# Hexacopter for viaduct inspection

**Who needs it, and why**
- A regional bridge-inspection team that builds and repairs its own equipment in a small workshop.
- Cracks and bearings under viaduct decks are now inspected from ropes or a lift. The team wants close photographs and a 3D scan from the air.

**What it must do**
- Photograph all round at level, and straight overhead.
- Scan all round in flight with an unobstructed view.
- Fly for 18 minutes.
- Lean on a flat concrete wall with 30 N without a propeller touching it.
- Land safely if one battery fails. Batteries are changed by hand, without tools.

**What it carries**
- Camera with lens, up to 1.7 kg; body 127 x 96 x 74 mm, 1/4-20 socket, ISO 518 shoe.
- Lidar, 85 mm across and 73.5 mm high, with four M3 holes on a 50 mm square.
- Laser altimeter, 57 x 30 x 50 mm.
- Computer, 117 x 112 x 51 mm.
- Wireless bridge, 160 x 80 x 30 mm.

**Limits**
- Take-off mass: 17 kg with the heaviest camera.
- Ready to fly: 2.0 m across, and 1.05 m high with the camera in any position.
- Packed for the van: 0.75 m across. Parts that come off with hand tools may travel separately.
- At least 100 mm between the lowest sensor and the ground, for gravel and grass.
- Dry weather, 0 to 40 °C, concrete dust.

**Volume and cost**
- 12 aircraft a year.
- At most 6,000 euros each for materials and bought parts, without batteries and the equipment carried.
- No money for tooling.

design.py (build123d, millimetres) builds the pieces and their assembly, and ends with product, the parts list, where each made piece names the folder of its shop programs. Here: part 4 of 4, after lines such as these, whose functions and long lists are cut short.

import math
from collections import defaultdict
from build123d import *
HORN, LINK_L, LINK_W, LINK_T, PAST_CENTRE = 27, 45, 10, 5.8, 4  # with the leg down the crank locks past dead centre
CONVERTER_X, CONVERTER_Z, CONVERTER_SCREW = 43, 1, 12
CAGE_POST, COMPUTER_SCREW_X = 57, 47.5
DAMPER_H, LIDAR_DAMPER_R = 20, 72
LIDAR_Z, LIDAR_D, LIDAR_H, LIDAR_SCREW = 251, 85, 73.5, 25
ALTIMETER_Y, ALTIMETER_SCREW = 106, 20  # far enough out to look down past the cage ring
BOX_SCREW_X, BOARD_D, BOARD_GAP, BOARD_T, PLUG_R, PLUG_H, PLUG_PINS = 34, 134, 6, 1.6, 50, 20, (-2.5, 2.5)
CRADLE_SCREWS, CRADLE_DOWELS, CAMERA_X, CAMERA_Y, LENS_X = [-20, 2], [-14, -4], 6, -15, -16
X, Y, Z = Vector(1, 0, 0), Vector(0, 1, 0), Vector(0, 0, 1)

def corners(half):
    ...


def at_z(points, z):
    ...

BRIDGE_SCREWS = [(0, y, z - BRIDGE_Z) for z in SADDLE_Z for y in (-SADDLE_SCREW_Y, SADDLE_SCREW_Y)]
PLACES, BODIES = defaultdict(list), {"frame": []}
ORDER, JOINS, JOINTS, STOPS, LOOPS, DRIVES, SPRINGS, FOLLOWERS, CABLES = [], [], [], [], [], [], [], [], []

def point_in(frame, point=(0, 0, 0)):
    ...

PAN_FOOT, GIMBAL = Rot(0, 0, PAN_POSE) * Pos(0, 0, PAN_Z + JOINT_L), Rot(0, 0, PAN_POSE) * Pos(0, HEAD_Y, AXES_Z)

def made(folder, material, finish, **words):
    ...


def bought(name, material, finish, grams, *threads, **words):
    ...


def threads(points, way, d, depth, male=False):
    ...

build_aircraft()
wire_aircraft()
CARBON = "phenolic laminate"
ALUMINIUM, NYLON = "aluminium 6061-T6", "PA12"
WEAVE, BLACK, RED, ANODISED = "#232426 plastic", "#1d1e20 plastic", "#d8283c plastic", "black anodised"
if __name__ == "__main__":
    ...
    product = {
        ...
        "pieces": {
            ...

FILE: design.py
            "Mast rod": made("mast_rod", CARBON, WEAVE),
            "Leg tube": made("leg_tube", ALUMINIUM, ANODISED),
            "Skid tube": made("skid_tube", CARBON, WEAVE),
            "Computer tray": made("computer_tray", CARBON, WEAVE),
            "Tray": made("tray", CARBON, WEAVE),
            "Cage ring": made("cage_ring", CARBON, WEAVE),
            "Lidar plate": made("lidar_plate", CARBON, WEAVE),
            "Pedestal ring": made("pedestal_ring", CARBON, WEAVE),
            "Gimbal plate": made("gimbal_plate", CARBON, WEAVE),
            "Hinge block": made("hinge_block", ALUMINIUM, ANODISED),
            "Arm socket": made("arm_socket", ALUMINIUM, ANODISED),
            "Motor base": made("motor_base", ALUMINIUM, ANODISED),
            "Motor bell": made("motor_bell", ALUMINIUM, ANODISED),
            "Propeller hub": made("propeller_hub", ALUMINIUM, ANODISED),
            "Leg socket": made("leg_socket", ALUMINIUM, ANODISED),
            "Crank": made("crank", ALUMINIUM, ANODISED),
            "Link": made("link", ALUMINIUM, ANODISED),
            "Joint base": made("joint_base", ALUMINIUM, ANODISED),
            "Joint can": made("joint_can", ALUMINIUM, ANODISED),
            "Gimbal base": made("gimbal_base", ALUMINIUM, ANODISED),
            "Pan arm": made("pan_arm", ALUMINIUM, ANODISED),
            "Roll head": made("roll_head", ALUMINIUM, ANODISED),
            "Roll beam": made("roll_beam", ALUMINIUM, ANODISED),
            "Tilt arm": made("tilt_arm", ALUMINIUM, ANODISED),
            "Idler arm": made("idler_arm", ALUMINIUM, ANODISED),
            "Tilt stub": made("tilt_stub", ALUMINIUM, ANODISED),
            "Cradle side": made("cradle_side", ALUMINIUM, ANODISED),
            "Cradle base": made("cradle_base", ALUMINIUM, ANODISED),
            "Cradle bar": made("cradle_bar", ALUMINIUM, ANODISED),
            "Cage post": made("cage_post", ALUMINIUM, ANODISED),
            "Computer post": made("computer_post", ALUMINIUM, ANODISED),
            "Tray post": made("tray_post", ALUMINIUM, ANODISED),
            "Lidar spacer": made("lidar_spacer", ALUMINIUM, ANODISED),
            "Board spacer": made("board_spacer", ALUMINIUM, ANODISED),
            "Motor spacer": made("motor_spacer", ALUMINIUM, ANODISED),
            "Joint spacer": made("joint_spacer", ALUMINIUM, ANODISED),
            "Pod plate": made("pod_plate", "aluminium 7075-T6", ANODISED),
            "Leg bracket": made("leg_bracket", "aluminium 5052-H32", ANODISED),
            "Pedestal post": made("pedestal_post", ALUMINIUM, "aluminium"),
            "Catch pin": made("catch_pin", ALUMINIUM, "red anodised"),
            "Hinge pin": made("hinge_pin", "stainless steel 303", "stainless steel"),
            "Link pin": made("link_pin", "stainless steel 303", "stainless steel"),  # from cold-drawn bar
            "Drive stub": made("drive_stub", "stainless steel 303", "stainless steel"),
            "Idle stub": made("idle_stub", "stainless steel 303", "stainless steel"),
            "Motor shaft": made("motor_shaft", "stainless steel 303", "stainless steel"),
            "Joint shaft": made("joint_shaft", "stainless steel 303", "stainless steel"),
            "Blade sleeve": made("blade_sleeve", "stainless steel 303", "stainless steel"),
            "Guard post": made("guard_post", "PA6", "white plastic"),
            "Strut post": made("strut_post", ALUMINIUM, "white paint"),
            "Leg spring": made("leg_spring", "spring steel", "blackened steel"),
            "Battery bay": made("battery_bay", NYLON, BLACK),
            "Guard clip": made("guard_clip", NYLON, BLACK),
            "Mast foot": made("mast_foot", NYLON, BLACK),
            "Mast knuckle": made("mast_knuckle", NYLON, BLACK),
            "Aerial holder": made("aerial_holder", NYLON, BLACK),
            "Skid tee": made("skid_tee", NYLON, BLACK),
            "Servo mount": made("servo_mount", NYLON, BLACK),
            "Spring collar": made("spring_collar", NYLON, BLACK),
            "Bridge saddle": made("bridge_saddle", NYLON, BLACK),
            "Inertial bracket": made("inertial_bracket", NYLON, BLACK),
            "Shoe clamp": made("shoe_clamp", NYLON, BLACK),
            "Joint cover": made("joint_cover", NYLON, BLACK),
            "Slip ring holder": made("slip_ring_holder", NYLON, BLACK),
            "Black pod": made("pod", NYLON, BLACK),
            "Red pod": made("pod", NYLON, RED),
            "Lock knob": made("lock_knob", NYLON, RED),
            "Computer case": made("pi_case", NYLON, "white plastic"),
            "Case lid": made("pi_lid", NYLON, "#a82438 plastic"),
            "Pod lens": made("pod_lens", "resin", "#d8d8d0 plastic"),
            "Power board": made("power_board", "FR4", "green"),
            "Speed controller": made("speed_controller", "FR4", "green"),
            "Joint driver": made("joint_driver", "FR4", "green"),
            "Battery pack": bought("lithium polymer flight pack 22.8 V 5.7 Ah, with protection, thermistor, isolated CAN port, power button and pinch latches", "PC-ABS", "#2b2c2f plastic", 680),
            "Pack socket": bought("right-angle board socket for the flight pack, two blades of 60 A and three data pins", "PA6 and brass", BLACK, 9),
            "Power plug": bought("XT30 board socket with plug, 30 A", "PA6 and brass", "yellow plastic", 2.5),
            "Motor stator": bought("frameless outrunner motor 6010, 130 rpm/V, 46 V 25 A", "copper on silicon steel", "copper", 105),
            "Motor magnets": bought("frameless outrunner motor 6010, 130 rpm/V, 46 V 25 A", "steel ring with neodymium magnets", "blackened steel", 52),
            "Joint stator": bought("frameless gimbal motor 4010, 19 V, 0.2 N m, 0.4 N m at 1.5 A", "copper on silicon steel", "copper", 48),
            "Joint magnets": bought("frameless gimbal motor 4010, 19 V, 0.2 N m, 0.4 N m at 1.5 A", "steel ring with neodymium magnets", "nickel", 30),
            "Encoder magnet": bought("ring magnet 14 x 10 x 2.5, magnetised across", "neodymium", "nickel", 1.4),
            "Slip ring case": bought("capsule slip ring 12.4, twelve ways of 2 A", "plastic case", BLACK, 5),
            "Slip ring rotor": bought("capsule slip ring 12.4, twelve ways of 2 A", "plastic with gold rings", BLACK, 2),
            "Blade CW": bought("folding propeller blade 21 x 7 inch, clockwise", "carbon-filled nylon", "#2e2f31 plastic", 20),
            "Blade CCW": bought("folding propeller blade 21 x 7 inch, anticlockwise", "carbon-filled nylon", "#2e2f31 plastic", 20),
            "Satellite antenna": bought("satellite receiver with compass, 5 V", "plastic case", "white plastic", 36),
            "Aerial": bought("2.4 GHz dipole aerial", "plastic case", BLACK, 10),
            "Servo case": bought("hobby servo standard 65 g, digital, 270 deg, 3.2 N m", "pa6, glass-filled", BLACK, 63.8),
            "Servo output": bought("hobby servo standard 65 g, digital, 270 deg, 3.2 N m", "brass", "brass", 1.2, threads([(0, 0, 15.4)], -Z, 3, 4.8)),
            "Skid pad": bought("rubber ferrule for 18 mm tube", "rubber EPDM", "black rubber", 9),
            "Wireless bridge": bought("5 GHz wireless bridge 24 V 8 W, with two aerials", "plastic case", "white plastic", 240, threads(BRIDGE_SCREWS, -X, 3, 7)),
            "Bridge aerial": bought("5 GHz wireless bridge 24 V 8 W, with two aerials", "plastic case", "#4a2020 plastic", 8),
            "Converter 19 V": bought("DC converter 36 to 60 V in, 19 V 200 W out", "aluminium case", "aluminium", 56, threads([(x, 0, 0) for x in (-CONVERTER_SCREW, CONVERTER_SCREW)], Y, 3, 7)),
            "Converter 24 V": bought("DC converter 36 to 60 V in, 24 V 50 W out", "aluminium case", "aluminium", 48, threads([(x, 0, 0) for x in (-CONVERTER_SCREW, CONVERTER_SCREW)], Y, 3, 7)),
            "Converter 5 V": bought("DC converter 7 to 26 V in, 5.1 V 3 A out", "plastic case", "#4a3a8c plastic", 9),
            "Gimbal damper": bought("silicone vibration mount 18 x 20, two M3 inserts", "silicone", "#2f6fc0 rubber", 5, threads([(0, 0, 0)], Z, 3, 7), threads([(0, 0, DAMPER_H)], -Z, 3, 7)),
            "Lidar damper": bought("silicone vibration mount 18 x 20, two M3 inserts", "silicone", "black rubber", 5, threads([(0, 0, 0)], Z, 3, 7), threads([(0, 0, DAMPER_H)], -Z, 3, 7)),
            "Lidar housing": bought("spinning lidar, 128 channels, with turret motor, 24 V 20 W", "aluminium", "aluminium", 270, threads(at_z(corners(LIDAR_SCREW), 0), -Z, 3, 7)),
            "Lidar window": bought("spinning lidar, 128 channels, with turret motor, 24 V 20 W", "PC", "#101014 plastic", 17),
            "Lidar plug": bought("spinning lidar, 128 channels, with turret motor, 24 V 20 W", "plastic and brass", BLACK, 8),
            "Lidar turret": bought("spinning lidar, 128 channels, with turret motor, 24 V 20 W", "aluminium and glass", "grey plastic", 160),
            "Interface box": bought("lidar interface box, 24 V", "aluminium case", "aluminium", 95, threads([(x, 0, 0) for x in (-BOX_SCREW_X, BOX_SCREW_X)], Z, 3, 7)),
            "Altimeter": bought("laser altimeter 120 m, 5 V 1 W", "plastic case", BLACK, 35, threads([(x, 0, 0) for x in (-ALTIMETER_SCREW, ALTIMETER_SCREW)], -Z, 3, 7)),
            "Computer": bought("compact computer 19 V 65 W", "aluminium and plastic case", "#2b2c2f plastic", 520, threads([(x, 0, 0) for x in (-COMPUTER_SCREW_X, COMPUTER_SCREW_X)], Z, 3, 7)),
            "Receiver": bought("control and video link, air unit, 7.4 V 8 W", "aluminium case", "dark grey paint", 70),
            "Regulator": bought("power unit 36 to 60 V in, 7.4 V 10 A out", "aluminium case", "dark grey paint", 45),
            "Servo regulator": bought("servo supply 36 to 60 V in, 7.4 V 10 A out, two servo outlets", "aluminium case", "dark grey paint", 30),
            "Status lamp": bought("status lamp module 5 V", "plastic case", BLACK, 13),
            "Status lens": bought("status lamp module 5 V", "PC", "#c9c9ae plastic", 2),
            "Autopilot": bought("flight controller with inertial unit and barometer, 7.4 V 5 W", "aluminium case", "grey anodised", 66),
            "Inertial unit": bought("inertial unit 5 V", "aluminium case", "#a9a9a6 paint", 40),
            "Gimbal controller": bought("three-axis gimbal controller 19 V, with two outlets of its serial bus", "plastic case", BLACK, 22),
            "Cradle sensor": bought("gimbal inertial sensor 19 V, on the serial bus, with accessory outlet", "plastic case", BLACK, 7),
            "Camera": bought("full-frame mirrorless camera with lens and its own battery", "magnesium and plastic case", "#222326 plastic", 650, threads([(LENS_X, 0, 0)], Z, 6.35, 6)),
            "Lens": bought("full-frame mirrorless camera with lens and its own battery", "glass in a plastic barrel", "#141416 plastic", 280),
            "Small computer": bought("single-board computer 5 V 3 A, with WLAN", "FR4", "green", 46),
            "USB plug": bought("USB-A plug of the camera lead", "plastic and steel", BLACK, 4),
            "Bearing outer ring": {"bought": "BEARING 6800", "finish": "steel"},  # ordered with shields, as 6800ZZ
            "Bearing inner ring": {"bought": "BEARING 6800", "finish": "steel"},
            "Shim": bought("bearing shim 10 x 12.8 x 0.5", "steel", "steel", 0.2),
            "Circlip": bought("shaft circlip DIN 471 10 x 1, groove 9.6 x 1.1", "spring steel", "blackened spring steel", 0.427, flexible=True),
            "E-clip": {"bought": "DIN6799 4", "finish": "blackened steel", "flexible": True},
            "Arm grommet": bought("rubber cable grommet 18 x 13 x 8", "rubber EPDM", "black rubber", 1.2),
            "Strain relief": bought("rubber cable clamp insert 18 x 5, three holes", "rubber EPDM", "black rubber", 1.3),
            "Well grommet": bought("quick-fit rubber grommet for a 30 mm hole, 30 x 24, 2 mm panel", "rubber", "black rubber", 3, flexible=True),
            "Harness sleeve": bought("silicone cable sleeve, grommet 6.3 x 4.8 x 6", "silicone", "black rubber", 0.1),
            "Shaft liner": bought("silicone cable sleeve, grommet 6.2 x 5 x 43", "silicone", "black rubber", 0.4),
            "Lead sleeve": bought("silicone cable sleeve, grommet 4 x 2.8 x 5.5", "silicone", "black rubber", 0.04),
            "Spring pin": bought("slotted spring pin ISO 8752 2 x 10, heavy duty, 2.82 kN", "spring steel", "oiled spring steel", 0.146, flexible=True),
            "Lock stud": {"bought": "ISO2338 4x14", "finish": "stainless steel"},
            "Dowel": {"bought": "ISO2338 3x10", "finish": "stainless steel"},
            "Stop pin": {"bought": "ISO2338 4x12", "finish": "stainless steel"},
            "Detent ball": {"bought": "BALL 3", "finish": "stainless steel"},
            "Stud M3x16": {"bought": "ROD M3x16", "finish": "stainless steel"},
            "Wave washer": bought("wave spring washer 8 x 5.2, crest to crest, 2.8 free, 30 N at 1.8", "spring steel", "blackened steel", 0.15),
            "Blade washer": bought("PTFE thrust washer 7.1 x 13 x 0.5", "PTFE", "white plastic", 0.1),
            "Blade spring": bought("wave spring washer 12 x 7.3, 1.2 free, 40 N at 0.6", "stainless spring steel 301", "stainless steel", 0.15),
            "Insert M3": {"bought": "INSERT M3x4", "finish": "brass"},
            "Insert M3x6": {"bought": "INSERT M3x6", "finish": "brass"},
            "Clinch nut M3": {"bought": "CLINCH M3", "material": "hardened stainless steel 17-4PH", "finish": "stainless steel"},
            "Compression limiter": bought("knurled flanged compression limiter for M3, 5 x 3, flange 9 x 1", "stainless steel 303", "stainless steel", 0.7),
            "Driver spacer": bought("spacer 4 x 2.2 x 5", "aluminium", "aluminium", 0.1),
            "Lock nut M3": {"bought": "ISO10511 M3", "finish": "stainless steel"},
            "Lock nut M4": {"bought": "ISO10511 M4", "finish": "stainless steel"},
            "Screw M2.5x16": {"bought": "ISO7380 M2.5x16", "finish": "blackened steel"},
            "Screw M3x8": {"bought": "ISO7380 M3x8", "finish": "blackened steel"},
            "Screw M3x10": {"bought": "ISO7380 M3x10", "finish": "blackened steel"},
            "Screw M3x12": {"bought": "ISO7380 M3x12", "finish": "blackened steel"},
            "Screw M3x14": {"bought": "ISO7380 M3x14", "finish": "blackened steel"},
            "Screw M3x16": {"bought": "ISO7380 M3x16", "finish": "blackened steel"},
            "Screw M3x20": {"bought": "ISO7380 M3x20", "finish": "blackened steel"},
            "Screw M4x16": {"bought": "ISO7380 M4x16", "finish": "blackened steel"},
            "Screw M4x20": {"bought": "ISO7380 M4x20", "finish": "blackened steel"},
            "Cap screw M2x8": {"bought": "ISO4762 M2x8", "finish": "blackened steel"},
            "Cap screw M2x10": {"bought": "ISO4762 M2x10", "finish": "blackened steel"},
            "Cap screw M2.5x30": {"bought": "ISO4762 M2.5x30", "finish": "blackened steel"},
            "Cap screw M3x20": {"bought": "ISO4762 M3x20", "finish": "blackened steel"},
            "Cap screw M3x25": {"bought": "ISO4762 M3x25", "finish": "blackened steel"},
            "Cap screw M3x35": {"bought": "ISO4762 M3x35", "finish": "blackened steel"},
            "Cap screw M3x40": {"bought": "ISO4762 M3x40", "finish": "blackened steel"},
            "Tapping screw 2.2x6.5": {"bought": "TAPPING 2.2x6.5", "finish": "blackened steel"},
            "Tapping screw 2.2x13": {"bought": "TAPPING 2.2x13", "finish": "blackened steel"},
            "Tapping screw 2.9x9.5": {"bought": "TAPPING 2.9x9.5", "finish": "blackened steel"},
            "Tapping screw 2.9x13": {"bought": "TAPPING 2.9x13", "finish": "blackened steel"},
            "Tapping screw 2.9x16": {"bought": "TAPPING 2.9x16", "finish": "blackened steel"},
            "Shoulder screw 4x10": bought("shoulder screw 4 x 10, M3, 12.9", "alloy steel 12.9", "blackened steel", 2.1, threads([(0, 0, -1.5)], -Z, 3, 5.5, True)),
            "Shoulder screw 5x10": bought("shoulder screw 5 x 10, M4, 12.9", "alloy steel 12.9", "blackened steel", 4, threads([(0, 0, -2)], -Z, 4, 6, True)),
            "Skid screw": bought("aluminium thumb screw M4 x 16, head 16", "aluminium 6061", "red anodised", 3.2, threads([(0, 0, 0)], -Z, 4, 16, True)),
            "Shoe screw": bought("thumb screw M3 x 12, head 12", "stainless steel 303", "stainless steel", 3.8, threads([(0, 0, 0)], -Z, 3, 12, True)),
            "Pan screw": bought("thumb screw M3 x 25, head 12", "stainless steel 303", "blackened steel", 4.5, threads([(0, 0, 0)], -Z, 3, 25, True)),
            "Camera screw": bought("camera screw 1/4-20 x 13", "stainless steel 303", "stainless steel", 6, threads([(0, 0, 0)], -Z, 6.35, 13, True)),
        },
        "bodies": BODIES,
        "joins": JOINS,
        "joints": JOINTS,
        "stops": STOPS,
        "loops": LOOPS,
        "springs": SPRINGS,
        "followers": FOLLOWERS,
        "drives": DRIVES,
        # The rated payload is the gimbal's; the camera that is drawn is part of it
        "tools": [{"on": "Cradle base-1", "at": point_in(GIMBAL), "payload_kg": 1.7}],
        "balances": True,
        # Rails
        #   46 V, 42 A hovering and 110 A at most: six packs, in three strings of two, by blade sockets on the power board.
        #     Each pack reports its voltage, current, charge and temperature by CAN, and doesn't switch onto a string of another voltage. The autopilot also reads
        #     the bus and each string's middle; it takes off only with all six packs, and lands if one drops out.
        #     Each rotor: XT30 plug, 16 AWG pair and a signal lead through the arm to its speed controller, which limits it to 25 A by a shunt, and three phase leads;
        #     the idle phase tells the rotor's angle, so there is no encoder, and no brake.
        #   7.4 V, 2.5 A: the regulator, on a 2 A fuse, by a 22 AWG pair. Autopilot, and from it the receiver with two aerials, two inertial units,
        #     three satellite antennas and the status lamp, each on a lead of its own.
        #   7.4 V, 8 A at most: the servo regulator, on a 3 A fuse. The two leg servos (4 A stalled, 22 AWG) and nothing else; only their signals come from the autopilot.
        #   19 V, 7.8 A at most: the right converter, on a 7 A fuse. Computer (3.4 A; from it the altimeter, 5 V) and gimbal controller (4.4 A).
        #     The controller feeds the pan driver, and by the slip ring (four ways for each pole) a harness of two 22 AWG wires and two for the serial bus: 3.2 A at most,
        #     0.3 V lost. It is plugged from board to board through the hollow shafts; each joint driver (1.15 A for 1.5 A in the phases) feeds its motor and reads
        #     its ring magnet. It ends at the cradle sensor, which answers the controller on the same bus.
        #   5.1 V, 3 A: the converter under the cradle, from the sensor's outlet, by a short 20 AWG pair. The small computer, which works the camera by USB and sends
        #     its pictures by WLAN to the bridge; the computer hands them on to the receiver's video input.
        #   24 V, 2 A: the left converter, on a 3 A fuse. Lidar with its turret motor, by its interface box, and wireless bridge; both have Ethernet to the computer.
        #   Stopping: there is no stop button. The pilot cuts the motors by radio, and the packs' buttons switch the bus off.
        "cables": CABLES,
        "order": ORDER,
        "show": [
            {"move": {**{f"rotor {n}": 720 for n in range(1, 7)}, "lidar": 720}, "seconds": 1.2, "steady": True},
            {"move": {**{f"rotor {n}": 1800 for n in range(1, 7)}, "lidar": 1800, "right retract": 180 + PAST_CENTRE, "left retract": 180 + PAST_CENTRE}, "seconds": 1.6, "steady": True},
            {"move": {**{f"rotor {n}": 2880 for n in range(1, 7)}, "lidar": 2880, "pan": 170, "tilt": 90}, "seconds": 1.6, "steady": True},
            {"move": {**{f"rotor {n}": 3600 for n in range(1, 7)}, "lidar": 3600, "pan": 60, "roll": 25, "tilt": -30}, "seconds": 1.2, "steady": True},
            {"move": {**{f"rotor {n}": 4680 for n in range(1, 7)}, "lidar": 4680, "pan": 0, "roll": 0, "tilt": 0, "right retract": 0, "left retract": 0}, "seconds": 1.6, "steady": True},
        ],
        "spec": {"grams": 14700, "volts": 46, "watts": 2000, "run_hours": 0.3, "loads": [{"on": "Propeller hub-2", "newtons": 50, "way": [0, 0, 1]}]},
    }
